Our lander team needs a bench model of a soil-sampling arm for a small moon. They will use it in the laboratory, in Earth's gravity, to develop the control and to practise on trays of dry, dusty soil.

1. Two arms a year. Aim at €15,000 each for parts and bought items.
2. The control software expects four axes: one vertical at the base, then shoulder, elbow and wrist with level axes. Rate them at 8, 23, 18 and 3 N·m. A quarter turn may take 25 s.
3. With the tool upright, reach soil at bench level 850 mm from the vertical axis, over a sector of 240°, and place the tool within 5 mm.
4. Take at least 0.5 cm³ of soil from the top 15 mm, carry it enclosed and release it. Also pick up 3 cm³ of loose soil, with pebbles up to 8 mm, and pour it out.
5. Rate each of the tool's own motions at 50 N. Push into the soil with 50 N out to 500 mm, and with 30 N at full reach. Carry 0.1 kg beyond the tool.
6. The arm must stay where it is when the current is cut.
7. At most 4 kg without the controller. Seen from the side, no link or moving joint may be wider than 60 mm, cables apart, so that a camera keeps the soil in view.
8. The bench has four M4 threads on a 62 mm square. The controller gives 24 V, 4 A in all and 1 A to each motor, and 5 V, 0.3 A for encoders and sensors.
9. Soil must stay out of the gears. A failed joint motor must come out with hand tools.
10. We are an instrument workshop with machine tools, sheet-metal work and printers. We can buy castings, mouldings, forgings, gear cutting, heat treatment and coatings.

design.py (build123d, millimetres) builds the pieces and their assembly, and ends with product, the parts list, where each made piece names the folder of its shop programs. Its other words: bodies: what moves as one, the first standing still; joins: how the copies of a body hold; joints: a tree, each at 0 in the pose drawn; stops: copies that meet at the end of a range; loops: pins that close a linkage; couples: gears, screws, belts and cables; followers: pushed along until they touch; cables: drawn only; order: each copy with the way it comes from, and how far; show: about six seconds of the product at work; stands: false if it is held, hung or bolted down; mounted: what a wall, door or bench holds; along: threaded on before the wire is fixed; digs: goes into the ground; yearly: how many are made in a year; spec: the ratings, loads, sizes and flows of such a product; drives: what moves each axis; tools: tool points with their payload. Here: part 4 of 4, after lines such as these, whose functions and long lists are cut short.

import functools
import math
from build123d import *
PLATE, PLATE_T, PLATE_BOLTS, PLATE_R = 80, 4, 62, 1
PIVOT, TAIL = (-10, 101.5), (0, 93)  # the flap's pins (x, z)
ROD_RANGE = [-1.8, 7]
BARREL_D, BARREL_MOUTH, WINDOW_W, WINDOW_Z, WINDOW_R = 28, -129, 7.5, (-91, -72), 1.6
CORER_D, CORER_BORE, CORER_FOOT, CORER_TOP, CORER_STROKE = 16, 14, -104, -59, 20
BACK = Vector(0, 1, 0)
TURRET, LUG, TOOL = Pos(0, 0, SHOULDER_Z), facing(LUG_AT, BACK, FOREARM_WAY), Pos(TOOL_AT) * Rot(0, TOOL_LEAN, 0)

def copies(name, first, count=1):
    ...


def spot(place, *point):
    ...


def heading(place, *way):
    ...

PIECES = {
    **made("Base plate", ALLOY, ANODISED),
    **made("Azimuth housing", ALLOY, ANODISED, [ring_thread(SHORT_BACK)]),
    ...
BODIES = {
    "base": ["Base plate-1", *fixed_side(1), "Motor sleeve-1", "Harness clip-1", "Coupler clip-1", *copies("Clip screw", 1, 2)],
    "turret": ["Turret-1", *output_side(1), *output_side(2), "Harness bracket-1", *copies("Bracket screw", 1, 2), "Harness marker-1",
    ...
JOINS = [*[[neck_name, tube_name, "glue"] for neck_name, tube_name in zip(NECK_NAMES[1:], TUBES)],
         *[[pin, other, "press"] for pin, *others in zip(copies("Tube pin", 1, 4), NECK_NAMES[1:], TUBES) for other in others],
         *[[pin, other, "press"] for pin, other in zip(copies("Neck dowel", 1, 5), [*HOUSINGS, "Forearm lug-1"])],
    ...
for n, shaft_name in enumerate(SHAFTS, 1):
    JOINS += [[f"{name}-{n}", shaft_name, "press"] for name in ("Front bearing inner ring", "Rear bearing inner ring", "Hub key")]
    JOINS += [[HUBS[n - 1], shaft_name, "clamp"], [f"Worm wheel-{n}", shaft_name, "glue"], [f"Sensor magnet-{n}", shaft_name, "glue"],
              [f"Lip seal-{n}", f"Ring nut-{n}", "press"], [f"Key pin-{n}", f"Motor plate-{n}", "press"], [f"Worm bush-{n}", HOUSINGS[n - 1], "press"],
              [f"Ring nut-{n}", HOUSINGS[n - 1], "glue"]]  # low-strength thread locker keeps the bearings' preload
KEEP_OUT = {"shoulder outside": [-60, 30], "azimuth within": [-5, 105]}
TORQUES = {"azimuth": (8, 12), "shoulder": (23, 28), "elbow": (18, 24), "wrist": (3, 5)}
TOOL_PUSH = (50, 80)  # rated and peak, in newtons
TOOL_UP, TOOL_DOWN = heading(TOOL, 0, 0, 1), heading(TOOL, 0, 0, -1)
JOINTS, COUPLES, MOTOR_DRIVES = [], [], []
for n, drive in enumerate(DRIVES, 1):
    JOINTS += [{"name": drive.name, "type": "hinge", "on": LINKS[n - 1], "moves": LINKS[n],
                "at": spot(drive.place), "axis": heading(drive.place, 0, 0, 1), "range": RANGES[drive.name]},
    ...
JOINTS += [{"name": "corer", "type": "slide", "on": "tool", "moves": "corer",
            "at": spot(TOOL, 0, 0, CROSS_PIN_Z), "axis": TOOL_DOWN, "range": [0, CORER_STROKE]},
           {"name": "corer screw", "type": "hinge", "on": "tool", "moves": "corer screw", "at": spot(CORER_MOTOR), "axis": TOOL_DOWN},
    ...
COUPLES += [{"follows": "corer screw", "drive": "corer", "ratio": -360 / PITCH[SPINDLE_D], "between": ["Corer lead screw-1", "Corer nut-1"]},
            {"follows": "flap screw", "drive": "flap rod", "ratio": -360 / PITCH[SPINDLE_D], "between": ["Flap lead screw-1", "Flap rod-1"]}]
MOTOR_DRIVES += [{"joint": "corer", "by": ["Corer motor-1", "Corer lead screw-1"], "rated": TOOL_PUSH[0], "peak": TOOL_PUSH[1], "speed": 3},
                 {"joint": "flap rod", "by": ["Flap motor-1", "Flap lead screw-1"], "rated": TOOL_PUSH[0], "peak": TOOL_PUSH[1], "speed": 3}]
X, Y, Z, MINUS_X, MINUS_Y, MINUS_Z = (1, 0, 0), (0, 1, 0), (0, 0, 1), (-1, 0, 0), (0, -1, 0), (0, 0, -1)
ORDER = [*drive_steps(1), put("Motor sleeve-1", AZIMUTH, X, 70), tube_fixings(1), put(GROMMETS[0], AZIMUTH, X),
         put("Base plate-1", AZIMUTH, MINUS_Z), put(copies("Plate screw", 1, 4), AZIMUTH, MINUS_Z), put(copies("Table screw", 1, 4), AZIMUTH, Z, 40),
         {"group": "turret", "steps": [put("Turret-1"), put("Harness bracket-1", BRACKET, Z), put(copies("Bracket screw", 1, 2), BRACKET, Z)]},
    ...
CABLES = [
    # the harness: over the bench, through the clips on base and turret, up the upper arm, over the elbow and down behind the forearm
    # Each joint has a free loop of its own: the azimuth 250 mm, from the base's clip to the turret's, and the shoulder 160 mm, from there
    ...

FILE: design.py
product = {
    "name": "Phobos-Soil manipulator, breadboard",
    "yearly": 2,
    "pieces": PIECES,
    "bodies": BODIES,
    "joins": JOINS,
    "joints": JOINTS,
    "couples": COUPLES,
    # each claw hangs inside its hinge, so that its weight opens it as far as the bush allows
    "followers": [{"joint": name, "between": [f"Claw-{n}", "Nose bush-1"], "toward": -1} for n, name in enumerate(("right claw", "left claw"), 1)],
    "loops": [{"between": ["flap rod", "flap"], "type": "slot", "at": spot(TOOL, TAIL[0], 0, TAIL[1]), "axis": list(BACK), "along": heading(TOOL, *X)}],
    "stops": [{"joint": "corer", "at": 0, "between": ["Corer-1", "Cross pin-1"]}, {"joint": "corer", "at": CORER_STROKE, "between": ["Corer-1", "Cross pin-1"]},
              {"joint": "flap rod", "at": ROD_RANGE[0], "between": ["Flap-1", "Scoop-1"]}],
    "drives": MOTOR_DRIVES,
    "tools": [{"on": "Barrel-1", "at": spot(TOOL, 0, 0, BARREL_MOUTH), "payload_kg": 0.1}],
    "cables": CABLES,
    "order": ORDER,
    "controller keep-out": KEEP_OUT,
    "show": [{"move": {"azimuth": 30, "shoulder": 2, "elbow": 6, "wrist": -10}, "seconds": 0.8},
             {"move": {"shoulder": -3.5, "elbow": 3.5, "wrist": -2}, "seconds": 0.5},
             {"move": {"corer": CORER_STROKE}, "seconds": 0.7},
             {"move": {"azimuth": 0, "shoulder": 0, "elbow": 12, "wrist": -14}, "seconds": 0.7},
             {"move": {"corer": 0}, "seconds": 0.5},
             {"move": {"azimuth": -25, "elbow": 40, "wrist": 138, "flap rod": ROD_RANGE[1]}, "seconds": 1.3},
             {"move": {"shoulder": -24, "elbow": 47, "wrist": 155}, "seconds": 0.7},
             {"move": {"flap rod": ROD_RANGE[0]}, "seconds": 0.4},
             {"move": {"shoulder": 0, "elbow": 40, "wrist": 138}, "seconds": 0.6}],
    "digs": [*copies("Claw", 1, 2), "Scoop-1", "Flap-1"],
    "stands": False,
    "mounted": ["Base plate-1", *copies("Table screw", 1, 4)],
    "spec": {"grams": 3300,
             "volts": 24, "mates": [["Base plate-1", f"holes {PLATE_BOLTS}"]],
             "loads": [*[{"joint": name, "newton_metres": rated} for name, (rated, peak) in TORQUES.items()],
                       {"on": "Corer-1", "newtons": TOOL_PUSH[0], "way": TOOL_UP}, {"joint": "flap rod", "newtons": TOOL_PUSH[0]}]},
}
